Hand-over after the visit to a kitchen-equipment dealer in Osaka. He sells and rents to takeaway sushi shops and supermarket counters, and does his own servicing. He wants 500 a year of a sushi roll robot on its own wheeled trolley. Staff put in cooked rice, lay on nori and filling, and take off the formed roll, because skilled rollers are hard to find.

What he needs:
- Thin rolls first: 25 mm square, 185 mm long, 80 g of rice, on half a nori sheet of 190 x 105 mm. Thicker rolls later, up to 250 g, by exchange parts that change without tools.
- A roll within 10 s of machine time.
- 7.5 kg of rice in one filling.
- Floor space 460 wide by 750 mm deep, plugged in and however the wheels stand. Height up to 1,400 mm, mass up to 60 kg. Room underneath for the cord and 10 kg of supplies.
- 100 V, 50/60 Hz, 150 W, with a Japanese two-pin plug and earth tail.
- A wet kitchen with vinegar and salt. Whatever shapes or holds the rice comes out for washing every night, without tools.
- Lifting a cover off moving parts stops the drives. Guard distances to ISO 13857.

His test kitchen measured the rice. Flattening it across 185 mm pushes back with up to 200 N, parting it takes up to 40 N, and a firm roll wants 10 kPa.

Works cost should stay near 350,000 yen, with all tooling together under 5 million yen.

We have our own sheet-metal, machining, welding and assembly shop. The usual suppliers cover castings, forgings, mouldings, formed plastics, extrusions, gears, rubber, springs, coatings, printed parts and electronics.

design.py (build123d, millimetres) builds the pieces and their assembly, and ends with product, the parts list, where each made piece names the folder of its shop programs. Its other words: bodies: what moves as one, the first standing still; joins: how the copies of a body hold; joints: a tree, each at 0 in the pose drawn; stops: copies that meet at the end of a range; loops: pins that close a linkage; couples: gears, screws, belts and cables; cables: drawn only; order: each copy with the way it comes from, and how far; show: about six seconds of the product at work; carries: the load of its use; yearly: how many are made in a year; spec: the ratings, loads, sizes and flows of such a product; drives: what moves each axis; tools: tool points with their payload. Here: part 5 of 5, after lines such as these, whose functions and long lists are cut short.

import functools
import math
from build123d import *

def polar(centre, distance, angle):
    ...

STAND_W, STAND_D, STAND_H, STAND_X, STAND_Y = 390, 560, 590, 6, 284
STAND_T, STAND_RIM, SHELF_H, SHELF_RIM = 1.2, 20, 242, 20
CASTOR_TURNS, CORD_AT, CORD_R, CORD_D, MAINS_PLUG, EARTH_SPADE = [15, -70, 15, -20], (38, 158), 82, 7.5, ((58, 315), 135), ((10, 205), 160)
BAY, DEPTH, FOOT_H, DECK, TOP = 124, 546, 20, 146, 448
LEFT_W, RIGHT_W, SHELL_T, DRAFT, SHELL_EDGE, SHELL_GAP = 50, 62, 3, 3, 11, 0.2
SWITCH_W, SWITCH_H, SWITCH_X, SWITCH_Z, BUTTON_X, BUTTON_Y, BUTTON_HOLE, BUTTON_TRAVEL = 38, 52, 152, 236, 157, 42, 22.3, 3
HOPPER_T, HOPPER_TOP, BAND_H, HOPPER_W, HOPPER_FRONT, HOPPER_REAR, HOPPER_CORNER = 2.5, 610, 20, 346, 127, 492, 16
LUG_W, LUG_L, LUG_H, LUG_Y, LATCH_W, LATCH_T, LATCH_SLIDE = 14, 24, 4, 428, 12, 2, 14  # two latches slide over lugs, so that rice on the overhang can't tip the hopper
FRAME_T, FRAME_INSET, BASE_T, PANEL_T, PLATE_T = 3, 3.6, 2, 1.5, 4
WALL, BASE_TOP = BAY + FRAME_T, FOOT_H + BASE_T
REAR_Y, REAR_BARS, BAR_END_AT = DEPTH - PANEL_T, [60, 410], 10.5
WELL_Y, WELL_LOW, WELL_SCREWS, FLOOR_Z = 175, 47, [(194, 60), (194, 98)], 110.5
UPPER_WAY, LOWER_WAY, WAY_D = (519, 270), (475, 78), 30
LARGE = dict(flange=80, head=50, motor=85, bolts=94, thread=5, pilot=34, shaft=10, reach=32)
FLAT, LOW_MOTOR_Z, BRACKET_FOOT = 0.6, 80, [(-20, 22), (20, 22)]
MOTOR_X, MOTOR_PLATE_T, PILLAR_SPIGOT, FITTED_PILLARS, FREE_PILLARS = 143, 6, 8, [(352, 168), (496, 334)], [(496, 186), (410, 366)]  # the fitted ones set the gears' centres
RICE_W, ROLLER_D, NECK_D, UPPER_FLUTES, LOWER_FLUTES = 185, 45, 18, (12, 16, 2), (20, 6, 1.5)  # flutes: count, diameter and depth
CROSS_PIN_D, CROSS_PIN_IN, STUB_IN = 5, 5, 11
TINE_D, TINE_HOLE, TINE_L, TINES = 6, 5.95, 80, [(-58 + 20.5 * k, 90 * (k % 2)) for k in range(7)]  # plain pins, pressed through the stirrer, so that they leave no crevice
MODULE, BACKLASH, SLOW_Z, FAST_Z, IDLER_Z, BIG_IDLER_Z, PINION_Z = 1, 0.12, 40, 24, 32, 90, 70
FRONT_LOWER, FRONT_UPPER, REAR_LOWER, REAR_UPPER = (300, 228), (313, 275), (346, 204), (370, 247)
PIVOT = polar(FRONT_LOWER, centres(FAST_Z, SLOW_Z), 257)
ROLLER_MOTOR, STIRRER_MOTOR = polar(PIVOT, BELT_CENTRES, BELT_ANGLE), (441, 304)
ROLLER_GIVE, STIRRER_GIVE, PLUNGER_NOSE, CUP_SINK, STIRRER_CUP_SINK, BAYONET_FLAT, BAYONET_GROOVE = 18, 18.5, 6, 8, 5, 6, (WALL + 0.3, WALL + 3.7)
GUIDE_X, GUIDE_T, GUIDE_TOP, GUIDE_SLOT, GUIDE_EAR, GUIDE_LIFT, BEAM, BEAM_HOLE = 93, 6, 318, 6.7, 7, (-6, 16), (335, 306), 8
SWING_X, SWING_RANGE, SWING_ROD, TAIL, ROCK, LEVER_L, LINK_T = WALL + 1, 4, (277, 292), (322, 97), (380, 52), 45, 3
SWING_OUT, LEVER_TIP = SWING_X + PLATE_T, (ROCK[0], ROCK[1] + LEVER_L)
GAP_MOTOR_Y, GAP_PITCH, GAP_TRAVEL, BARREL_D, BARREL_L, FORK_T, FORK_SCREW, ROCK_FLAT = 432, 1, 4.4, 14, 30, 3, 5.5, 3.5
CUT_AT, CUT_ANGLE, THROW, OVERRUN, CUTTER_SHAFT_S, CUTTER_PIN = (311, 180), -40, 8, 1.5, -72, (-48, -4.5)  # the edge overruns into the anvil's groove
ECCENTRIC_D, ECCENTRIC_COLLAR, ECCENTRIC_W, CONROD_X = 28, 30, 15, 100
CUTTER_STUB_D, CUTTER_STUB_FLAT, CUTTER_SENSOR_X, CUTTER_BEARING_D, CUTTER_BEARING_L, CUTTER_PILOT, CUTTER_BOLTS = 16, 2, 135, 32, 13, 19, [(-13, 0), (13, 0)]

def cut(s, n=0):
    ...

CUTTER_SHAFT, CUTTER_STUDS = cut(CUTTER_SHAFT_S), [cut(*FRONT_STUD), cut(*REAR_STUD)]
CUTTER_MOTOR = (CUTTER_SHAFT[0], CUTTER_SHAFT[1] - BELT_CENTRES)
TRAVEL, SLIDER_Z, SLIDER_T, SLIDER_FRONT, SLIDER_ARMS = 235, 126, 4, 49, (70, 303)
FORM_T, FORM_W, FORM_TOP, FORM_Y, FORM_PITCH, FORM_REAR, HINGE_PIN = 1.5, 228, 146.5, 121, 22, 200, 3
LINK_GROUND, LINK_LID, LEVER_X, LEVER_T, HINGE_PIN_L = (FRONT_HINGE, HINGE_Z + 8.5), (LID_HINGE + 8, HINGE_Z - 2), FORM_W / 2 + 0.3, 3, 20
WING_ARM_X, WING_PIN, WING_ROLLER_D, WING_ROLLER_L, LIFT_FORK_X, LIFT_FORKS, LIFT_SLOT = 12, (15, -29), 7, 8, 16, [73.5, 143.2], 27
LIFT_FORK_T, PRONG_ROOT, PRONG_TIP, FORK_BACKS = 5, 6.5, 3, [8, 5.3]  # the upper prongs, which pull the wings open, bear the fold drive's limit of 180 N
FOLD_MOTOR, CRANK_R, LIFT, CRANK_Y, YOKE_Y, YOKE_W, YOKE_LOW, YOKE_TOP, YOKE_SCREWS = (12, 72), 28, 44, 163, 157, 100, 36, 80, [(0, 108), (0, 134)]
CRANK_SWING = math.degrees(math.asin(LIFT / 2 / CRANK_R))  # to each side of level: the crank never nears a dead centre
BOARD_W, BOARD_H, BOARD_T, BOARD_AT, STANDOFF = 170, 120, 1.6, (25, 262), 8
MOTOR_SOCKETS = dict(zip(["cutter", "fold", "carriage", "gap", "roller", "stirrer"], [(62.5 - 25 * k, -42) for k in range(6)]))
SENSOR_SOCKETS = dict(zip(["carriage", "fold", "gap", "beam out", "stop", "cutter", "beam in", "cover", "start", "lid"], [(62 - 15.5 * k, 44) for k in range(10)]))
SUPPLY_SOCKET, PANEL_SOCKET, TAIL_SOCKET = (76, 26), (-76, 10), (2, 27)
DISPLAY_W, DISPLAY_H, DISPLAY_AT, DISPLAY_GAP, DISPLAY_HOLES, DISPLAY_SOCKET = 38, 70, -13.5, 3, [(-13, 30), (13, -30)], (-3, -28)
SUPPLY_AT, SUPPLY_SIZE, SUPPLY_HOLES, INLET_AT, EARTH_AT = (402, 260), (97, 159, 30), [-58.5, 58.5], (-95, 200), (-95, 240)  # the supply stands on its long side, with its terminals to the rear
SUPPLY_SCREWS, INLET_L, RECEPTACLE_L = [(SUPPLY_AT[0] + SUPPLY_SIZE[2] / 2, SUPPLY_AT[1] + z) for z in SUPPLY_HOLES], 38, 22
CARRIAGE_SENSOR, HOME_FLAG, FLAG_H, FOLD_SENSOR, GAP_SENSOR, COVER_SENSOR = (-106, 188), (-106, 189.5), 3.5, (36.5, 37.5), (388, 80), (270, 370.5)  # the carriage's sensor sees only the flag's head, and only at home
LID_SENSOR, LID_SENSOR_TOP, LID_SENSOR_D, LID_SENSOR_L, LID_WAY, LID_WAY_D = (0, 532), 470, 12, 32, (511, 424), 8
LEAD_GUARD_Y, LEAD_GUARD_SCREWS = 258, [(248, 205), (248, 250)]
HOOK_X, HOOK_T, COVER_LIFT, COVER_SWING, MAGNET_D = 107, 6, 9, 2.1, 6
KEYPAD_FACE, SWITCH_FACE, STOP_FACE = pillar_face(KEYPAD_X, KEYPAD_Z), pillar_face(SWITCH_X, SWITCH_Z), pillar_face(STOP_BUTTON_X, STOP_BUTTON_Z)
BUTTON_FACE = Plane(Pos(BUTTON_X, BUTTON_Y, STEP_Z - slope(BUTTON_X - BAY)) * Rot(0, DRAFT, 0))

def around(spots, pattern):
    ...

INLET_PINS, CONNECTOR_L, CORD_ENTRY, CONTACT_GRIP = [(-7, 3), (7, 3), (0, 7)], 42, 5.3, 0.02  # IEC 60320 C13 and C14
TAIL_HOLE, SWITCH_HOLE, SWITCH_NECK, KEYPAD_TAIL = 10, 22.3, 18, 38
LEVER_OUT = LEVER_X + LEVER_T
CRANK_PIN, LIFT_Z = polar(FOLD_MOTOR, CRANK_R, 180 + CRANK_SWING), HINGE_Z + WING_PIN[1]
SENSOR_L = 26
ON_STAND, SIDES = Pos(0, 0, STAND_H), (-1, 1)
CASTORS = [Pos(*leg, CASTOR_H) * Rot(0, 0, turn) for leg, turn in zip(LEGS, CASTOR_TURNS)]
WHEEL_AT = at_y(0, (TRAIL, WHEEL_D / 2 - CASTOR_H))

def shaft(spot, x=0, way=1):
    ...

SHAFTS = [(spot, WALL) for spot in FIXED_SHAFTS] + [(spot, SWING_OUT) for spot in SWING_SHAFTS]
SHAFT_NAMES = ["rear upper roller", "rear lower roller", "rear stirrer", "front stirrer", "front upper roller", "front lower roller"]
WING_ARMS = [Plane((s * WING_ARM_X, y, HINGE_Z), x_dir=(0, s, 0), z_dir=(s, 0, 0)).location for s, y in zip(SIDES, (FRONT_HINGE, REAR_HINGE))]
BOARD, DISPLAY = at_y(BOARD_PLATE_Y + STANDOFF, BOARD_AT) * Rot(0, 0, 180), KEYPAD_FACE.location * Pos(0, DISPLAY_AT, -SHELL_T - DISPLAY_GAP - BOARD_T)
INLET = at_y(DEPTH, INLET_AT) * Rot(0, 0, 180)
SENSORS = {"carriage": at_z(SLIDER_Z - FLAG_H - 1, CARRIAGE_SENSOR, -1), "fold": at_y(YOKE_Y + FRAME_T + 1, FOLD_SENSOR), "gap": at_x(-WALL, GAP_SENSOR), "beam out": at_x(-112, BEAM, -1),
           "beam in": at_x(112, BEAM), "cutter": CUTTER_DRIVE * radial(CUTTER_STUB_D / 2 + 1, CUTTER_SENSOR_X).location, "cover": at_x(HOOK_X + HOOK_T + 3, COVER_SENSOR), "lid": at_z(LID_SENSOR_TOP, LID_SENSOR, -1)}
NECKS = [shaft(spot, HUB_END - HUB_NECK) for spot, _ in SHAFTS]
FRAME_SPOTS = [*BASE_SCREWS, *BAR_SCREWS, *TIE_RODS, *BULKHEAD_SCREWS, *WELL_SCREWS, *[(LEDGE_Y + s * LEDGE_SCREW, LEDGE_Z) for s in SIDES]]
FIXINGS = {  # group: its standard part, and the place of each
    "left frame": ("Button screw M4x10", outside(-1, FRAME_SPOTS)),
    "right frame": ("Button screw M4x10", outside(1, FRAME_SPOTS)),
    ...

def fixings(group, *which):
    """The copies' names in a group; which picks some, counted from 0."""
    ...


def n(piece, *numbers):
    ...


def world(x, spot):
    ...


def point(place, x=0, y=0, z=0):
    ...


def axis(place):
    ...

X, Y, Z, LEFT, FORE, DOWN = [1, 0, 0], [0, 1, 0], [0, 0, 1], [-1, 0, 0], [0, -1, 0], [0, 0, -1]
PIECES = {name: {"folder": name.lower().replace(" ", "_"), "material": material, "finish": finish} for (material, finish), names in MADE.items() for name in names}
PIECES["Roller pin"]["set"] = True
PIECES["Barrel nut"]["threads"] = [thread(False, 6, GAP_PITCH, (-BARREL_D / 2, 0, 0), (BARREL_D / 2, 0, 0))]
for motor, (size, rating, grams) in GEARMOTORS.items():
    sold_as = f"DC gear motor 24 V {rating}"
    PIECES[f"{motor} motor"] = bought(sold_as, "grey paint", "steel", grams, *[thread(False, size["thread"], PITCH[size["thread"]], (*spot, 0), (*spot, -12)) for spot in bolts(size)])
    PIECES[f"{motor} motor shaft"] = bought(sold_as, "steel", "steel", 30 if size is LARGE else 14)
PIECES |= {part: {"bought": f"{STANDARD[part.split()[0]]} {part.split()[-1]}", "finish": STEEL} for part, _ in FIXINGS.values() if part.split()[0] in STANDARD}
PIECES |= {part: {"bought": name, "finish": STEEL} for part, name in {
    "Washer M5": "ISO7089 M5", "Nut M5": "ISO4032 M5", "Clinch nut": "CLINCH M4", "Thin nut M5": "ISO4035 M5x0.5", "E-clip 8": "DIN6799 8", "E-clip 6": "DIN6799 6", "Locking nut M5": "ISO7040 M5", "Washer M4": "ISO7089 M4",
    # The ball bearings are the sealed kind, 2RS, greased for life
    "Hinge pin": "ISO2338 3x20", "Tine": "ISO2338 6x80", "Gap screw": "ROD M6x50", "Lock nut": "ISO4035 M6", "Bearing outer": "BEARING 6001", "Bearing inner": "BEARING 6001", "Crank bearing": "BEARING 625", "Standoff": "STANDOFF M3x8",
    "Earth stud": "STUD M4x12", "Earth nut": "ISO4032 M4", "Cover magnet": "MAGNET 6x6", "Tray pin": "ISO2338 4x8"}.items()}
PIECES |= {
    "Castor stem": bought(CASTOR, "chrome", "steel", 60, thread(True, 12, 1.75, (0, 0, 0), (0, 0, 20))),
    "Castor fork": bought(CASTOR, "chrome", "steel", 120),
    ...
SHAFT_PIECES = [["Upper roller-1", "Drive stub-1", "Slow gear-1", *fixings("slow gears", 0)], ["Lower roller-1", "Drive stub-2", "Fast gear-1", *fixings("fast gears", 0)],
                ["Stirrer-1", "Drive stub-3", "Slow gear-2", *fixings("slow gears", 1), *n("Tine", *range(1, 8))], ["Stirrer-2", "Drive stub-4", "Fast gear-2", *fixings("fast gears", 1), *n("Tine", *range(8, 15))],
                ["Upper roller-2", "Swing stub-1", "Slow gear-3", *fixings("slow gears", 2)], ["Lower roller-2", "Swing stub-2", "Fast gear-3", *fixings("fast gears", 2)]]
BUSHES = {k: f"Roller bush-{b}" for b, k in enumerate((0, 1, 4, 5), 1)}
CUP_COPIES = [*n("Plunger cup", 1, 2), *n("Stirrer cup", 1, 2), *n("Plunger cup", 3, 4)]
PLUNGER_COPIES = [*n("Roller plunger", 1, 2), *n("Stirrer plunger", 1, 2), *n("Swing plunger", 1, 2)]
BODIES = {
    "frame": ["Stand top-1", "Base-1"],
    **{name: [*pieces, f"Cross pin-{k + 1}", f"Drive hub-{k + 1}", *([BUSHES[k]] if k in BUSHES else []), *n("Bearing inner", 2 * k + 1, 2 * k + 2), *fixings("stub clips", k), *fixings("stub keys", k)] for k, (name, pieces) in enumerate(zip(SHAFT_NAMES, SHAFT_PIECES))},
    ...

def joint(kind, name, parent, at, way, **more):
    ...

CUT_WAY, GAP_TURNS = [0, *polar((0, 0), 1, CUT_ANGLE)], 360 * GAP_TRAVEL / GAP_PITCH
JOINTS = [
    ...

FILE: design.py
    joint("slide", "crumb tray", "frame", world(0, (0, BASE_TOP)), FORE, range=[0, WELL_Y + 5], loose=True),
    joint("slide", "lid", "frame", world(0, ((HOPPER_FRONT + HOPPER_REAR) / 2, HOPPER_TOP)), Z, range=[0, 150], loose=True),
    joint("slide", "start button", "frame", point(BUTTON_FACE.location), axis(BUTTON_FACE.location), range=[-BUTTON_TRAVEL, 0], holds_by=["Start button-1", "Start button cap-1"]),  # its own spring returns it
    joint("slide", "stop button", "frame", point(STOP_FACE.location), axis(STOP_FACE.location), range=[-BUTTON_TRAVEL, 0], holds_by=["Stop button-1", "Stop button cap-1"]),  # it latches when pushed, until it is turned
    *[joint("hinge", f"castor {k}", "frame", list(place.position), Z) for k, place in enumerate(CASTORS, 1)],
    *[joint("hinge", f"wheel {k}", f"castor {k}", list((place * WHEEL_AT).position), axis(place * WHEEL_AT)) for k, place in enumerate(CASTORS, 1)],
]


def geared(follows, drive, ratio, wheel, driver):
    return {"follows": follows, "drive": drive, "ratio": ratio, "between": [wheel, driver]}


COUPLES = [
    geared("motor idler", "rear upper roller", -1, "Motor idler-1", "Slow gear-1"),
    geared("roller motor", "motor idler", -1, "Slow gear-4", "Motor idler-1"),
    geared("rear idler", "rear upper roller", -SLOW_Z / IDLER_Z, "Roller idler-1", "Slow gear-1"),
    geared("rear lower roller", "rear idler", -IDLER_Z / FAST_Z, "Fast gear-1", "Roller idler-1"),
    {"follows": "pivot gear", "drive": "roller motor", "between": ["Pivot pulley-1", "Motor pulley-1"], "belt": "Roller belt-1"},
    {"follows": "jockey", "drive": "roller motor", "between": ["Jockey pulley-1", "Motor pulley-1"], "belt": "Roller belt-1"},
    geared("front lower roller", "pivot gear", -SLOW_Z / FAST_Z, "Fast gear-3", "Pivot gear-1"),
    geared("front idler", "front lower roller", -FAST_Z / IDLER_Z, "Roller idler-2", "Fast gear-3"),
    geared("front upper roller", "front idler", -IDLER_Z / SLOW_Z, "Slow gear-3", "Roller idler-2"),
    geared("stirrer idler", "rear stirrer", -SLOW_Z / BIG_IDLER_Z, "Stirrer idler-1", "Slow gear-2"),
    geared("stirrer motor", "stirrer idler", -BIG_IDLER_Z / SLOW_Z, "Slow gear-5", "Stirrer idler-1"),
    geared("front stirrer", "stirrer idler", -BIG_IDLER_Z / FAST_Z, "Fast gear-2", "Stirrer idler-1"),
    geared("gap nut", "gap screw", -GAP_PITCH / 360, "Barrel nut-1", "Gap screw-1"),
    {"follows": "cutter motor", "drive": "cutter shaft", "between": ["Cutter pulley-1", "Stub pulley-1"], "belt": "Cutter belt-1"},
    geared("carriage pinion", "carriage", -360 / (math.pi * MODULE * PINION_Z), "Carriage pinion-1", "Rack-1"),
]
LOOPS = [
    {"between": ["rock shaft", "gap nut"], "type": "slot", "along": Z, "at": world(BARREL_L / 2 + 1, (ROCK[0], LOW_MOTOR_Z)), "axis": X},
    *[{"between": [name, "gap arm"], "at": world(s * (SWING_OUT + 2), TAIL), "axis": X} for name, s in zip(("left gap link", "right gap link"), SIDES)],
    *[{"between": [name, "cutter"], "at": world(s * (CONROD_X + 2), cut(*CUTTER_PIN)), "axis": X} for name, s in zip(("left conrod", "right conrod"), SIDES)],
    {"between": ["lifter", "fold crank"], "type": "slot", "along": X, "at": world(CRANK_PIN[0], (YOKE_Y + FRAME_T / 2, CRANK_PIN[1])), "axis": Y},
    *[{"between": ["lifter", name], "type": "slot", "along": Y, "at": point(arm, *WING_PIN, LIFT_FORK_X + LIFT_FORK_T / 2 - WING_ARM_X), "axis": X} for name, arm in zip(("front wing", "rear wing"), WING_ARMS)],
    *[{"between": [name, "top wing"], "at": world(s * (LEVER_OUT + 1), LINK_LID), "axis": X} for name, s in zip(("left side link", "side link"), SIDES)],
]


def drive(name, motor, rated, peak, speed):
    return {"joint": name, "by": [f"{motor} motor-1", f"{motor} motor shaft-1"], "rated": rated, "peak": peak, "speed": speed, "brake": False}


def joined(kind, copies, others):
    """Joins each copy to the other in its place, or to the only one."""
    return [[copy, others[k * len(others) // len(copies)], kind] for k, copy in enumerate(copies)]


FOUR, SIX, TWELVE = range(1, 5), range(1, 7), range(1, 13)
JOINS = [
    *joined("weld", n("Leg", *FOUR), n("Stand top")), *joined("weld", n("Leg", *FOUR), n("Shelf")), *joined("weld", n("Leg plug", *FOUR), n("Leg", *FOUR)),  # TIG
    *joined("weld", n("Short brace", 1, 1, 2, 2), n("Leg", *FOUR)), *joined("weld", n("Long brace", 1, 2, 1, 2), n("Leg", *FOUR)),
    *joined("weld", ["Pivot pin-1", "Pivot axle-1"], ["Left swing plate-1", "Right swing plate-1"]),  # at their collars: away from what runs on them
    *joined("weld", [*n("Link post", 1, 2), *n("Wing lever", 1, 2)], ["Fixed plate-1", "Top wing-1"]), *joined("press", n("Link pin", 1, 3, 2, 4), [*n("Link post", 1, 2), *n("Wing lever", 1, 2)]),
    *joined("weld", ["Board plate-1", *n("Roof bracket", 1, 2)], n("Bulkhead")), ["Tray grip-1", "Crumb tray-1", "weld"], ["Floor rim-1", "Channel floor-1", "weld"],
    *joined("weld", n("Hopper lug", 1, 2), n("Hopper")),  # with hot air and a PP rod
    *joined("weld", n("Tray pin", 1, 2), n("Channel floor")),  # TIG, from below

    *joined("weld", n("Wing arm", 1, 2), ["Front wing-1", "Rear wing-1"]), *joined("weld", n("Hinge pin", *SIX), ["Front wing-1", "Rear wing-1", "Front wing-1"]),  # TIG tacks
    *joined("rests", n("Foot", *FOUR), n("Stand top")), *joined("rests", ["Mains plug-1", "Earth spade-1"], n("Shelf")), ["Hopper-1", "Lower hopper-1", "rests"],
    *joined("rests", n("Guide cheek", 1, 2, 1, 2), n("Tie rod", 2, 3)), *joined("rests", n("Cutter cheek", 1, 1, 2, 2), n("Cutter stud", *FOUR)), ["Channel tray-1", "Channel floor-1", "rests"],
    *[[plate, cheek, "rests"] for plate in ("Guide front-1", "Guide back-1") for cheek in n("Guide cheek", 1, 2)],
    *joined("press", fixings("base nuts"), n("Base")), *joined("press", fixings("bulkhead nuts"), n("Bulkhead")), *joined("press", [*fixings("hatch nuts"), "Earth stud-1"], n("Rear panel")),
    *joined("press", n("Standoff", *SIX), n("Board plate")), *joined("press", fixings("guard nuts"), n("Finger guard")), *joined("press", fixings("roof nuts"), n("Roof bracket", 1, 2)),
    *joined("press", fixings("tab nuts"), n("Thrust plate")),
    *joined("press", n("Drive hub", *SIX), [p[0] for p in SHAFT_PIECES]), *joined("press", list(BUSHES.values()), [SHAFT_PIECES[k][0] for k in BUSHES]), *joined("press", n("Beam window", 1, 2), n("Guide cheek", 1, 2)),
    ["Axle bush-1", "Motor plate-1", "press"], ["Edge seal-1", "Bulkhead-1", "glue"],  # the seal is bedded in silicone
    *joined("press", n("Bearing outer", *TWELVE), n("Bearing housing", *SIX)), *joined("press", n("Lip seal", *SIX), n("Bearing housing", *SIX)), *joined("press", n("Bearing inner", *TWELVE), [p[1] for p in SHAFT_PIECES]),
    *joined("press", n("Cross pin", *SIX), [p[1] for p in SHAFT_PIECES]), *joined("press", n("Tine", *range(1, 15)), n("Stirrer", 1, 2)),
    *joined("press", n("Flanged bush", 1, 3, 2, 4), ["Left frame-1", "Right frame-1"]), *joined("press", n("Gap pin", 1, 2), ["Left swing plate-1", "Right swing plate-1"]),
    *joined("press", n("Gap pin", 3, 4), n("Rock lever", 1, 2)), *joined("stake", n("Roller pin", 1, 2), n("Wing arm", 1, 2)),
    *joined("press", fixings("flank plugs"), [*n("Left boss", *FOUR), *n("Right boss", *FOUR)]),
    *joined("snap", [*n("Grommet", 1, 2, 3), "Small grommet-1"], ["Left frame-1", "Right frame-1"]), ["Mains inlet-1", "Rear panel-1", "snap"],
    *joined("snap", [*n("Hub seal", 1, 2), *n("Stem seal", 1, 2)], n("Lower hopper")),
    ["Cord connector-1", "Mains inlet-1", "press"],  # its contacts grip the pins, and it pulls out by hand
    *joined("glue", n("Left boss", *FOUR), n("Left flank")), *joined("glue", [*n("Right boss", *FOUR), *n("Board boss", 1, 2), "Keypad-1"], n("Right flank")),
    *joined("glue", n("Cover hook", 1, 2), n("Front cover")), ["Cover magnet-1", "Cover hook-2", "glue"], ["Display window-1", "Keypad-1", "glue"],
    *joined("glue", n("Wiper ring", *FOUR), ["Left swing plate-1", "Right swing plate-1"]),
]


def put(copies, way=None, travel=40):
    copies = [copies] if isinstance(copies, str) else copies
    return {"put": copies} if way is None else {"put": copies, "path": way} if isinstance(way[0], list) else {"put": copies, "from": way, "travel": travel}


def fit(group, *which):
    """Steps that put a group's fixings in along their axes; clips go on from the side."""
    part, spots = FIXINGS[group]
    steps = {}
    for k in which or range(len(spots)):
        way = -Plane(spots[k]).x_dir if part.startswith("E-clip") else Plane(spots[k]).x_dir if part.startswith("Key") else Plane(spots[k]).z_dir
        steps.setdefault(tuple(round(v, 5) + 0 for v in way), []).extend(fixings(group, k))
    length = float(part.rpartition("x")[2]) if " screw " in part else {"Long thumb screw": 25, "Key 14": 2, "Key 28": 2}.get(part, 12)
    return [put(copies, list(way), length + (14 if part.startswith("Set") else 2)) for way, copies in steps.items()]


def built(name, steps, way, travel=60):
    """A group that is built aside, and then put in."""
    return [{"group": name, "steps": steps}, put(f"@{name}", way, travel)]


def gearmotor(name, way, travel=30):
    return [put([f"{name} motor-1", f"{name} motor shaft-1"], way, travel)]


def spindle(k):
    """A stub with its bearings, housing, seal and cross pin."""
    stub = [put(SHAFT_PIECES[k][1]), *[put([f"Bearing inner-{b}", f"Bearing outer-{b}"], X, 50) for b in (2 * k + 1, 2 * k + 2)], put(fixings("stub clips", k), X, 30), put(f"Bearing housing-{k + 1}", X, 55), put(f"Lip seal-{k + 1}", LEFT, 50),
            put(f"Cross pin-{k + 1}", list(Plane(NECKS[k]).x_dir), 25)]
    kind, first = ("fixed", k) if k < 4 else ("swing", k - 4)
    return [*built(f"{SHAFT_NAMES[k]} stub", stub, X, 50), *fit(f"{kind} housings", *range(3 * first, 3 * first + 3))]


def plunger(k):
    group, first = ("fixed cups", "stirrer cups", "swing cups")[k // 2], 2 * (k % 2)
    return [put(PLUNGER_COPIES[k], LEFT, 65), put(f"Plunger spring-{k + 1}", LEFT, 36), put(CUP_COPIES[k], LEFT, 43), *fit(group, first, first + 1)]


def pinned(k, path):
    """A roller or stirrer with its hub, and its bush or tines."""
    place = shaft(SHAFTS[k][0])
    tines = [put(SHAFT_PIECES[k][4 + turn // 90::2], list(Plane(place * Rot(0, 0, turn)).x_dir), TINE_L) for turn in (0, 90) if SHAFT_PIECES[k][4:]]
    return built(f"pinned {SHAFT_NAMES[k]}", [put(SHAFT_PIECES[k][0]), put(f"Drive hub-{k + 1}", X, 25), *(tines or [put(BUSHES[k], LEFT, 25)])], path)


def sprung(k, *path):
    """A rear roller goes in as it does after washing: it presses its plunger back, and is let onto its stub."""
    group, step = pinned(k, [[-ROLLER_PUSH, 0, 0], *path])
    return [group, step | {"aside": {PLUNGER_COPIES[k]: [-ROLLER_PUSH - PLUNGER_NOSE - 0.3, 0, 0]}}]


def wing(plate, k):
    return [put(plate), put(f"Wing arm-{k}", DOWN)]


def idler(stud, wheel, k, group, *which, washer=None):
    return [put(stud, X), put(wheel, X, 20), *fit("stud washers", k), *(fit(washer, *which) if washer else []), *fit(group, *which)]


ROLLER_PUSH, STIRRER_PUSH = STUB_IN + 0.3, STIRRER_GIVE - 0.1
ACROSS, KEYPAD_OUT = [0, *polar((0, 0), 1, CUT_ANGLE + 90)], axis(KEYPAD_FACE.location)
KEYPAD_IN = [-v for v in KEYPAD_OUT]
MACHINE = [
    put("Base-1"), *fit("base nuts"), put(n("Tray runner", 1, 2), Z), *fit("runners"), put(n("Foot", *FOUR), DOWN), *fit("front feet"), *fit("rear feet"),
    *built("left side", [put("Left frame-1"), put(n("Flanged bush", 1, 3), LEFT, 10), put(n("Grommet", 1, 2), LEFT, 10), *gearmotor("Cutter", X), *fit("slot washers"), *fit("Cutter motor"), put("Power supply-1", X), *fit("supply"),
                         put(n("Cutter stud", 1, 2), X), *fit("cutter studs", 0, 1), put("Cutter bearing-1", LEFT), *fit("cutter bearing"), put("Cutter stub-1", X), put("Home sensor-4", Z, 10), *fit("sensor nuts", 7),
                         put("Home sensor-3", X, 10), *fit("sensor nuts", 3), put("Rice sensor-1", LEFT, 25), *fit("sensor nuts", 4)], LEFT),
    *fit("left frame", 0, 1, 2),
    *built("rock shaft", [put("Rock shaft-1"), put("Gap fork-1", Z), *fit("fork")], X, 20),
    *built("gap drive", [put("Motor bracket-1"), *gearmotor("Gap", Y), *built("thrust plate", [put("Thrust plate-1"), *fit("tab nuts")], FORE, 40), *fit("Gap motor"), put("Thrust bearing-1", FORE),
                         put("Screw coupling-1", FORE), *fit("coupling"), put("Gap screw-1", FORE, 20), put("Lock nut-1", FORE, 45), put("Barrel nut-1", FORE, 30)], Z, 60),
    *built("carriage drive", [put("Motor bracket-2"), *gearmotor("Carriage", LEFT), *fit("Carriage motor"), *fit("small motor keys", 0), put("Carriage pinion-1", X, 25), *fit("pinion")], Z, 60), *fit("brackets"),
    *built("lifter drive", [
        put("Well wall-1"), *gearmotor("Fold", Y), *fit("Fold motor"), *fit("small motor keys", 1), put("Fold crank-1", FORE), *fit("crank"), put("Home sensor-2", Y, 25), *fit("sensor nuts", 2), put(n("Slideway", 1, 2), FORE), *fit("slideways"),
        *built("lifter", [put("Yoke-1"), put("Size attachment-1", Z), *fit("attachment")], Z, 100),
        put("Crank shim-1", FORE), put("Crank bearing-1", FORE), *fit("crank pin")], Z, 100),
    *built("channel", [
        put("Channel floor-1"), put(n("Tray pin", 1, 2), DOWN, 10), put("Floor rim-1", Z), put("Home sensor-1", DOWN, 20), *fit("sensor nuts", 0, 1), put(n("Rail", 1, 2), Z), *fit("floor"),
        *built("slider", [put("Slider-1"), put("Rack-1", DOWN), *fit("rack"), put(n("Post", 1, 2), Z), put("Handle-1", Z), *fit("handle"), put("Nori ledge-1", Z), *fit("ledge"), *fit("home flag")], FORE, 260),
        *fit("stops")], [[0, 0, 25], [2 * WALL, 0, 0]]), *fit("left rail"), *fit("thrust tab"),
    *built("bulkhead", [put("Bulkhead-1"), *fit("bulkhead nuts"), *built("board plate", [put("Board plate-1"), put(n("Standoff", *SIX), FORE, 10)], Y, 70),
                        *[step for k in (1, 2) for step in built(f"roof bracket {k}", [put(f"Roof bracket-{k}"), *fit("roof nuts", k - 1)], DOWN, 20)], {"put": ["Edge seal-1"], "in_place": "wound"}], X, 60),
    put([*n("Cross bar", 1, 2, 3), *n("Tie rod", 1, 2, 3), "Hopper ledge-1"], X), *fit("left frame", *range(3, len(FRAME_SPOTS))),
    *built("right side", [put("Right frame-1"), put(n("Flanged bush", 2, 4), X, 10), put(["Grommet-3", "Small grommet-1"], X, 10), put(["Rice sensor-2", "Cover sensor-1"], X, 25), *fit("sensor nuts", 5, 6),
                          put(n("Cutter stud", 3, 4), LEFT), *fit("cutter studs", 2, 3), put(n("Motor pillar", *FOUR), X), *fit("foot washers"), *fit("pillar feet")], X, 30),
    put("Hopper ledge-2", Z), *fit("right frame"), *fit("right rail"),
    put("Swing rod-1", X, 270), *built("left swing plate", [put("Left swing plate-1"), put("Pivot pin-1", LEFT, 15), put(n("Wiper ring", 1, 2), X, 10)], LEFT, 40),
    *built("right swing plate", [put("Right swing plate-1"), put("Pivot axle-1", X, 15), put(n("Wiper ring", 3, 4), LEFT, 10)], X, 40), *fit("swing rod"),
    put("Rock lever-1", LEFT, 10), put("Rock lever-2", X, 10), *fit("lever washers"), *fit("rock levers"), put("Gap link-1", LEFT, 10), put("Gap link-2", X, 10), put(n("Gap pin", 1, 3), LEFT, 15), put(n("Gap pin", 2, 4), X, 15),
    *spindle(1), *plunger(1), *spindle(0), *plunger(0),
    *sprung(1, [0, -12, 20], [ROLLER_PUSH, 0, 0], [0, -27, 27.5], [0, -22, 6], [0, -110, 0]), *sprung(0, [0, -22, 8], [ROLLER_PUSH, 0, 0], [0, -41, -3.5], [0, -22, 6], [0, -110, 0]),
    *[step for k, way in ((1, LEFT), (2, X)) for step in built(f"cheek {k}", [put(f"Guide cheek-{k}"), put(f"Beam window-{k}", way, 10)], [[0, *GUIDE_LIFT], [0, 0, 260]])],
    *pinned(4, [[0, -13, -5], [0, -15, -8], [0, -110, 0]]), *pinned(5, [[0, -122, 0]]), *spindle(5), *plunger(5), *spindle(4), *plunger(4),
    put(["Guide front-1", "Guide back-1"], Z, 180),
    *spindle(3), *spindle(2), *built("lower hopper", [put("Lower hopper-1"), put(n("Hub seal", 1, 2), LEFT, 10), put(n("Stem seal", 1, 2), X, 10)], Z, 140), *fit("lower hopper"), put(n("Hopper latch", 1, 2), Z), *fit("latches"),
    *pinned(3, [[-STIRRER_PUSH, 0, 0], [0, 0, 140]]), *plunger(3), *pinned(2, [[-STIRRER_PUSH, 0, 0], [0, 0, 100]]), *plunger(2),
    *built("motor plate", [put("Motor plate-1"), put("Axle bush-1", X, 10), *gearmotor("Roller", LEFT), *gearmotor("Stirrer", LEFT), *fit("large motors"),
                           put("Plate stud-3", X), put(["Jockey sleeve-1", "Jockey pulley-1"], X), *fit("jockey"), *fit("jockey washer"), *fit("jockey nut")], X, 150), *fit("head washers"), *fit("pillar heads"),
    *fit("stub keys"), *fit("large motor keys"), put(n("Slow gear", 1, 2, 3, 4, 5), X, 35), *fit("slow gears"), put(n("Fast gear", 1, 2, 3), X, 25), *fit("fast gears"), put("Pivot gear-1", X, 30),
    *idler("Frame stud-1", "Roller idler-1", 0, "frame stud"), put(fixings("stud nut"), [[-13, 0, 0], [0, 0, 104], [0, -130, 0]]),
    *idler("Swing stud-1", "Roller idler-2", 1, "swing stud", washer="swing washer"),
    *idler("Plate stud-1", "Motor idler-1", 2, "plate studs", 0, washer="stud locks"), *idler("Plate stud-2", "Stirrer idler-1", 3, "plate studs", 1, washer="stud locks"),
    put(["Motor pulley-1", "Pivot pulley-1"], X, 20), *fit("motor pulley"), *fit("pivot pulley"), *fit("pivot clip"), put(["Cutter pulley-1", "Stub pulley-1"], LEFT, 20), *fit("small pulleys"),
    {"put": ["Roller belt-1"], "in_place": "wound"}, {"put": ["Cutter belt-1"], "in_place": "wound"},  # each belt goes slack over its flanged pulley, slides onto the plain one, and is then tensioned
    put(n("Cable holder", *SIX), X), *fit("cable holders"), put("Lead guard-1", X), *fit("lead guard"),
    *built("left flank", [put("Left flank-1"), put(n("Left boss", *FOUR), X, 50), put(["Stop button-1", "Stop button cap-1"], axis(STOP_FACE.location), 50),
                           put("Panel nut-3", [-v for v in axis(STOP_FACE.location)], 40)], LEFT, 60),
    *built("right flank", [
        put("Right flank-1"), put("Keypad-1", KEYPAD_OUT), put("Display window-1", KEYPAD_IN, 10), put(n("Board boss", 1, 2), KEYPAD_IN, 10), put("Display board-1", KEYPAD_IN, 15), put(fixings("display"), [[16 * v for v in KEYPAD_IN], [-60, 0, 0]]),
        put("Power switch-1", axis(SWITCH_FACE.location)), put("Panel nut-1", [-v for v in axis(SWITCH_FACE.location)], 25),
        put(["Start button-1", "Start button cap-1"], axis(BUTTON_FACE.location), 50), put("Panel nut-2", [-v for v in axis(BUTTON_FACE.location)], 40), put(n("Right boss", *FOUR), LEFT, 60)], X, 70),
    put(fixings("flanks", 0, 1, 2, 3), LEFT, LEFT_W), put(fixings("flanks", 4, 5, 6, 7), X, RIGHT_W), *fit("flank plugs"),
    *built("rear panel", [put("Rear panel-1"), put("Earth stud-1", Y, 15), *fit("hatch nuts"), put("Toothed washer-1", FORE, 15), put("Earth nut-1", FORE, 15), put("Mains inlet-1", Y, 65),
                          put("Lid sensor-1", Z, 15), put(fixings("lid sensor", 0), Z, 30), put(fixings("lid sensor", 1), DOWN, 10)], Y, 70), *fit("rear panel"), *fit("roof"),
    put("Controller board-1", Y, 80), *fit("board"), put("Rear hatch-1", Y), *fit("hatch"), put("Channel tray-1", [[0, 0, 36], [0, -420, 0]]),
    *built("forming unit", [
        put("Fixed plate-1"), *built("front wing", wing("Front wing-1", 1), FORE, 20), *built("rear wing", wing("Rear wing-1", 2), Y, 20), put("Top wing-1", FORE, 20),
        put(n("Hinge pin", 1, 3, 5), LEFT, 25), put(n("Hinge pin", 2, 4, 6), X, 25), put(["Wing lever-1", "Link post-1"], X, 10), put(["Wing lever-2", "Link post-2"], LEFT, 10),  # the welded plates are coated and baked before the links and any plastic go on
        put("Side link-1", X, 10), put(n("Link pin", 1, 2), X, 10), put("Side link-2", LEFT, 10), put(n("Link pin", 3, 4), LEFT, 10),
        *[step for k, way in ((1, LEFT), (2, X)) for step in (put(f"Wing roller-{k}", way, 10), put(f"Roller pin-{k}", way, 15))], put("Crossbar-1", DOWN), put(n("End guide", 1, 2), Z)], [[0, LIFT_SLOT + 0.5, 0], [0, 0, 36], [0, -260, 0]]),
    *fit("forming unit"),
    *built("cutter", [
        put("Cutter bar-1"), put("Blade-1", ACROSS), *fit("blade"), put("Conrod-1", LEFT, 12), put("Conrod-2", X, 12), *fit("conrod clips"), put("Eccentric-1", LEFT, 16), put("Eccentric-2", X, 16), put("Cutter shaft-1", LEFT, 270),
        *fit("eccentrics"), put("Cutter cheek-1", LEFT, 20), put("Cutter cheek-2", X, 20), put("Cutter anvil-1", CUT_WAY), *fit("anvil"),
        *built("finger guard", [put("Finger guard-1"), *fit("guard nuts"), put("Cutter handle-1", Z), *fit("cutter handle")], DOWN), *fit("finger guard")], [[-45.5 * v for v in CUT_WAY], [0, -120, 0]]),
    put("Nose cover-1", FORE, 80), *fit("nose cover"), *built("crumb tray", [put("Crumb tray-1"), put("Tray grip-1", DOWN)], FORE, 190),
    *built("front cover", [put("Front cover-1"), put(n("Cover hook", 1, 2), Y), put("Cover magnet-1", LEFT, 10)], [[0, 0, COVER_LIFT], [0, -90, 0]]),
    {"group": "hopper", "steps": [put("Hopper-1"), put("Hopper lug-1", LEFT), put("Hopper lug-2", X)]}, put("@hopper", Z) | {"aside": {latch: [0, LATCH_SLIDE, 0] for latch in n("Hopper latch", 1, 2)}},
    *built("lid", [put("Lid-1"), put("Lid arm-1", DOWN, 10), *fit("lid arm"), put("Lid magnet-1", Y, 10), *fit("lid magnet")], Z, 160),
]
ORDER = [
    put("Stand top-1"), put(n("Leg", *FOUR), DOWN), put([*n("Short brace", 1, 2), *n("Long brace", 1, 2)], DOWN), put("Shelf-1", DOWN, 150), put(n("Leg plug", *FOUR), DOWN, 15),
    *[put([f"Castor {part}-{k}" for part in ("stem", "fork", "wheel")], DOWN, 25) for k in FOUR],
    *built("machine", MACHINE, Z, 30), put("Cord connector-1", Y, 25), put(["Mains plug-1", "Earth spade-1"], Z, 30),
]


def cable(d, finish, *corners):
    """A run along straight legs, bent at each corner to 3.3 diameters."""
    points = [Vector(c) for c in corners]
    ways = [(b - a).normalized() for a, b in zip(points, points[1:])]
    through = [(points[0], ways[0])]
    for corner, before, after in zip(points[1:], ways, ways[1:]):
        reach = max(3.3 * d, 4) * math.tan(math.radians(before.get_angle(after)) / 2)
        through += [(corner - before * reach, before), (corner + after * reach, after)]
    return {"d": d, "finish": finish, "through": [["frame", point(Pos(p)), list(way)] for p, way in [*through, (points[-1], ways[-1])]]}


def spot_on(place, x=0, y=0, z=0):
    return tuple((place * Pos(x, y, z)).position)


def from_board(socket, lane, x):
    """Corners from a socket through a lane (dy, dz) of an upper grommet, to x in the flank."""
    (u, board_y, v), (y, z) = spot_on(BOARD, *socket, BOARD_T), around([UPPER_WAY], [lane])[0]
    return [(u, board_y, v), (u, y, v), (u, y, z), (x, y, z)] if v != z else [(u, board_y, v), (u, y, v), (x, y, z)]


def under_floor(socket, upper, x, lower, to_x):
    """Corners from a socket down the left flank and through a lane of the lower grommet."""
    y, z = around([LOWER_WAY], [lower])[0]
    return [*from_board(socket, upper, x), (x, y, z), (to_x, y, z)]


def tail(sensor):
    return spot_on(SENSORS[sensor], z=SENSOR_L)


def in_bay(motor, centre):
    """Corners from a socket, round the board plate's left edge, to the back of a motor."""
    (x, y, z), back = spot_on(BOARD, *MOTOR_SOCKETS[motor], BOARD_T), MOTOR_X - LARGE["head"] - LARGE["motor"]
    lane, edge, low, lead = {"roller": (535, -70, 214, centre[1] - 6), "stirrer": (540, -70, 226, centre[1] - 14)}[motor]
    return [(x, y, z), (x, lane, z), (edge, lane, low), (edge, centre[0], low), (back - 20, centre[0], lead), (back, centre[0], lead)]


def to_switch(start, lane, x, past):
    """Corners of a mains lead from the right grommet, along the foot of the gears, through a loop in the nose that lets the flank come off, and up in front of the lead guard."""
    (y, z), rise, r = around([UPPER_WAY], [lane])[0], LEAD_GUARD_Y - 12, 11
    neck = SWITCH_Z - math.sqrt(r**2 - (x - SWITCH_X) ** 2)
    return [(start, y, z), (x, y, z), (x, 530, 122), (x, 160, 122), (x, 160, 84), (past, rise, 84), (past, rise, 150), (x, rise, 195), (x, rise, neck)]


def mains_cord():
    """From the connector's contacts down behind the stand, and in three turns on the shelf to the plug."""
    (x, y), start, behind, lying = CORD_AT, spot_on(INLET, 0, CORD_ENTRY, -0.5), DEPTH + 76, SHELF_H + CORD_D / 2 - STAND_H
    cord = cable(CORD_D, "black rubber", start, (start[0], behind, start[2]), (66, behind, 40), (66, behind, lying), (72, 540, lying), (116, 310, lying), (100, y + CORD_R + 4, lying), (x + 30, y + CORD_R, lying))
    coil = [([*polar((x, y + 2.2 * k), CORD_R + 0.6 * k, 120 + 60 * k), SHELF_H + 4 + 1.3 * k], [*polar((0, 0), 1, 210 + 60 * k), 0]) for k in range(16)]
    end = [([x + 102, y + 62, SHELF_H + 22], Y), ([*MAINS_PLUG[0], SHELF_H + 9], [*polar((0, 0), 1, MAINS_PLUG[1]), 0])]
    return cord | {"through": cord["through"] + [["frame", *p] for p in coil + end]}


def earth_tail():
    """From the plug's neck, over the coil, to its spade."""
    start, turn = (Pos(*MAINS_PLUG[0], SHELF_H) * Rot(0, 0, MAINS_PLUG[1]) * Pos(14, 6, 9)).position, EARTH_SPADE[1]
    corners = [tuple(start), (54, 275, SHELF_H + 32), (56, 235, SHELF_H + 26), (*polar(EARTH_SPADE[0], -30, turn), SHELF_H + 2), (*polar(EARTH_SPADE[0], 4, turn), SHELF_H + 2)]
    return cable(1.8, EARTH, *[(x, y, z - STAND_H) for x, y, z in corners])


def pair(first, second, *corners):
    """Two single wires side by side, which part for the socket's pins and for the terminals."""
    return [cable(1.3, SIGNAL, *[Vector(c) + (s * 2.5, 0, 0) for c in (first, second)], *[Vector(c) + Vector(1, 1, 1) * s * 0.6 for c in corners[:-1]], Vector(corners[-1]) + (s * 5, 0, 0)) for s in SIDES]


# Rails, all:
#   100 V AC, 1.8 A: cord set, fused inlet (3.15 A), two-pole switch, power supply; 0.75 mm2. The plug's earth tail leads to the inlet, to the chassis' own stud, and on to the supply.
#   24 V, 6.5 A: power supply to the controller (1 mm2), through its 8 A fuse. It feeds the sensors, and the two relays in series (8 and 16 A) that feed the bridges.
#   5 V, 0.5 A: the controller's converter, for both microcontrollers, the digits, the keys and the motors' Hall sensors.
# Each motor has a DRV8871 bridge and a 0.5 mm2 lead. Rated current and limit: stirrer and roller 1.5 and 2.4 A, cutter 0.4 and 0.4 A, carriage 0.9 and 1.5 A, fold 0.9 and 0.94 A, gap 0.4 and 0.6 A.
#   Stirrer, roller and carriage run together (3.9 A, 6.3 A at their limits); the gap motor runs while the roller stands, and cutter and fold run after them.
#   The leads of the roller, carriage, gap and fold motors also bring their Hall pulses to four inputs; a fold that stalls is opened again. The bridges brake by shorting; there are no brakes or fans.
#   The cutter's limit keeps the blade under 95 N wherever a fingertip could lie before it, and a stroke that isn't home in time is run back.
# Each home sensor (carriage, fold, gap, cutter) and each head of the rice beam has a three-core lead to its own socket; each reed switch and the stop button has a two-core one, and the start button two single wires.
# The stop button's contact and the reed switches of cover and lid lie in series with both relays' coils, so pushing the button or lifting cover, lid or hopper cuts all drives; the mains switch cuts everything.
# The first relay holds itself, so that releasing the stop button starts nothing. The second closes once the bridges are precharged; the voltage behind each is read back.
# The keypad's tail goes to the display board, which has a four-core lead (5 V and serial line) to the controller.
POWER, SIGNAL, EARTH = "black plastic", "grey plastic", "green plastic"
INLET_Y, TERMINAL_Y, TERMINAL_Z, STUD_Y, SUPPLY_LEAD = DEPTH - INLET_L - RECEPTACLE_L, SUPPLY_AT[0] + 16, 187, REAR_Y - 6, spot_on(BOARD, *SUPPLY_SOCKET, BOARD_T)
CABLES = [
    mains_cord(),
    earth_tail(),
    cable(5, POWER, (-102, INLET_Y, 198), (-102, 466, 198), (-72, 466, 180), (-72, 503, 186), (20, 525, 188), (100, 525, 188), *to_switch(100, (6, -5), 153, 159)),
    cable(5, POWER, (-110, TERMINAL_Y, TERMINAL_Z), (-110, 440, TERMINAL_Z), (-110, 470, 178), (-110, 517, 178), (94, 517, 180), *to_switch(94, (-2, -8), 147, 141)),
    cable(2.5, EARTH, (INLET_AT[0], INLET_Y, 210), (INLET_AT[0], 476, 210), (-107, 476, EARTH_AT[1]), (-107, STUD_Y, EARTH_AT[1]), (EARTH_AT[0] - 2, STUD_Y, EARTH_AT[1])),
    cable(2.5, EARTH, (EARTH_AT[0] + 2, STUD_Y, EARTH_AT[1]), (-76, STUD_Y, EARTH_AT[1]), (-76, 452, EARTH_AT[1]), (-94, 452, TERMINAL_Z), (-94, TERMINAL_Y, TERMINAL_Z)),
    cable(4.5, POWER, (-45, TERMINAL_Y, TERMINAL_Z), (-45, 455, TERMINAL_Z), (-45, 455, SUPPLY_LEAD[2]), (-84, 455, SUPPLY_LEAD[2]), (-84, 514, SUPPLY_LEAD[2]), (SUPPLY_LEAD[0], 514, SUPPLY_LEAD[2]), SUPPLY_LEAD),
    cable(4, POWER, *in_bay("roller", ROLLER_MOTOR)),
    cable(4, POWER, *in_bay("stirrer", STIRRER_MOTOR)),
    cable(4, POWER, *under_floor(MOTOR_SOCKETS["cutter"], (2, -8), -154, (-4, -2), -55), (-55, CUTTER_MOTOR[0] + 29, 76)),
    cable(4, POWER, *under_floor(MOTOR_SOCKETS["fold"], (-3, -8), -149, (0, -7), -44), (-44, 340, 71), (-8, 310, 71), (-8, 263, 71)),
    cable(4, POWER, *under_floor(MOTOR_SOCKETS["carriage"], (-7, -4), -144, (-1, 6), -50), (-50, 305, 84), (5, 305, 84)),
    cable(4, POWER, *under_floor(MOTOR_SOCKETS["gap"], (-2, -2.5), -159, (6, 2), -29)),
    cable(2.5, SIGNAL, *under_floor(SENSOR_SOCKETS["carriage"], (3, 8), -163, (-6, 7), -96), (-96, 469, 33), (-96, CARRIAGE_SENSOR[1] + 20, 33), (*CARRIAGE_SENSOR, 60), tail("carriage")),
    cable(2.5, SIGNAL, *under_floor(SENSOR_SOCKETS["fold"], (0, 8.5), -166, (6, -5), -38), (-38, 481, 33), (-38, 212, 33), (FOLD_SENSOR[0], 212, FOLD_SENSOR[1]), tail("fold")),
    cable(4, SIGNAL, *from_board(SENSOR_SOCKETS["lid"], (7, 6), 142), (142, 538, 340), (142, 538, LID_WAY[1]), (142, *LID_WAY), (105, *LID_WAY), (*LID_SENSOR, LID_WAY[1]), spot_on(SENSORS["lid"], z=LID_SENSOR_L)),
    cable(2.5, SIGNAL, *under_floor(SENSOR_SOCKETS["gap"], (8.4, 1), -138, (0, 10), -88), (-88, *GAP_SENSOR), tail("gap")),
    cable(2.5, SIGNAL, *from_board(SENSOR_SOCKETS["beam out"], (-6, 6), -150), (-150, *BEAM), tail("beam out")),
    cable(4, SIGNAL, *from_board(SENSOR_SOCKETS["stop"], (-7, 2.5), -144), (-144, 420, 326), (-144, 325, 326), spot_on(STOP_FACE.location, z=-57), spot_on(STOP_FACE.location, z=-42)),
    cable(2.5, SIGNAL, *from_board(SENSOR_SOCKETS["beam in"], (-6.5, 7.5), 139), (141, 528, 370), (146.5, 528, 431), (146.5, 305, 431), (147.5, 305, 340), (147.5, *BEAM), tail("beam in")),
    cable(2.5, SIGNAL, *from_board(SENSOR_SOCKETS["cutter"], (6, 5), -138), (-138, 500, 318), (-CUTTER_SENSOR_X, CUTTER_SHAFT[0], 318), tail("cutter")),
    cable(4, SIGNAL, *from_board(SENSOR_SOCKETS["cover"], (0, 9), 149), (149, 531, 370), (155.7, 531, 432), (155.7, 298, 432), (155.7, 298, COVER_SENSOR[1]), (155.7, *COVER_SENSOR), tail("cover")),
    *pair(*from_board(SENSOR_SOCKETS["start"], (-4, 1), 160), (160, 490, 35), (154.2, BUTTON_Y, 35), spot_on(BUTTON_FACE.location, z=-42)),
    cable(4, SIGNAL, *from_board(PANEL_SOCKET, (3, 2), 160), (160, 530, 370), (160, 530, 432), (160, 288, 432), (160, 288, 330), spot_on(DISPLAY, *DISPLAY_SOCKET, -20), spot_on(DISPLAY, *DISPLAY_SOCKET)),
    cable(0.5, SIGNAL, spot_on(KEYPAD_FACE.location, 0, KEYPAD_TAIL), spot_on(DISPLAY, 0, KEYPAD_TAIL - DISPLAY_AT, BOARD_T + 1), spot_on(DISPLAY, *TAIL_SOCKET, BOARD_T + 1)),
]

SHEET_L = 70  # the rice sheet of a thin roll, 6 thick: 80 g
product = {
    "name": "Sushi roll robot on its stand",
    "yearly": 500,
    "pieces": PIECES,
    "bodies": BODIES,
    "joins": JOINS,
    "joints": JOINTS,
    "couples": COUPLES,
    "loops": LOOPS,
    "stops": [{"joint": "front cover", "at": 0, "between": ["Front cover-1", "Cutter stud-1"]}, {"joint": "front cover", "at": COVER_SWING, "between": ["Front cover-1", "Lower hopper-1"]},
              {"joint": "carriage", "at": 0, "between": ["Slider-1", *fixings("stops", 0)]}, {"joint": "carriage", "at": TRAVEL, "between": ["Slider-1", *fixings("stops", 2)]},
              *[{"joint": "fold crank", "at": at, "between": ["Crank bearing-1", "Yoke-1"]} for at in (0, 2 * CRANK_SWING)],
              {"joint": "front wing", "at": 0, "between": ["Wing arm-1", "Crossbar-1"]}, {"joint": "rear wing", "at": 0, "between": ["Wing arm-2", "Crossbar-1"]}],
    "drives": [drive("rear stirrer", "Stirrer", 5, 8, 180), drive("rear upper roller", "Roller", 5, 8, 180), drive("gap screw", "Gap", 0.35, 0.5, 720),
               drive("cutter shaft", "Cutter", 0.75, 0.75, 315), drive("carriage", "Carriage", 75, 125, 110), drive("fold crank", "Fold", 3, 3.1, 180)],
    "tools": [{"on": "Fixed plate-1", "at": world(0, (FORM_Y, FORM_TOP)), "payload_kg": 0.25}],
    "carries": [{"on": ["Lower hopper-1"], "newtons": 75}],
    "cables": CABLES,
    "order": ORDER,
    "show": [
        {"move": {"start button": -BUTTON_TRAVEL}, "seconds": 0.2},
        {"move": {"start button": 0, "carriage": TRAVEL, "gap screw": GAP_TURNS / 2, "rear stirrer": -180}, "seconds": 2.2},
        {"move": {"carriage": TRAVEL - SHEET_L, "rear upper roller": round(math.degrees(2 * SHEET_L / ROLLER_D) * FAST_Z / SLOW_Z), "rear stirrer": -360}, "seconds": 1, "steady": True},
        {"move": {"cutter shaft": 360}, "seconds": 1.2},
        {"move": {"carriage": 0, "gap screw": 0}, "seconds": 1.6},
        {"move": {"fold crank": 2 * CRANK_SWING}, "seconds": 1.1},
        {"move": {"fold crank": 0}, "seconds": 1},
    ],
    "spec": {"grams": 52000, "size": [None, None, STAND_H + 630], "volts": 100, "watts": 150,
             "work": [{"drive": "gap screw", "by": "motor", "out": "gap arm", "travel": 2 * SWING_RANGE, "newtons": round(200 * math.dist(PIVOT, FRONT_UPPER)), "rated": 350},
                      # The cut of 40 N at mid-stroke takes 0.35 N m, and 0.65 with dry acetal on the eccentrics, the shaft, the stub and the blade's ears
                      {"drive": "cutter shaft", "by": "motor", "out": "cutter", "travel": 2 * THROW, "newtons": 40, "rated": 750},
                      # The squeeze of 10 kPa builds up to 65 N only in the last 8 of the lift, where the crank's arm is down to 17: 2.3 N m with friction
                      {"drive": "fold crank", "by": "motor", "out": "lifter", "travel": LIFT, "newtons": 65, "rated": 3000}]},
}
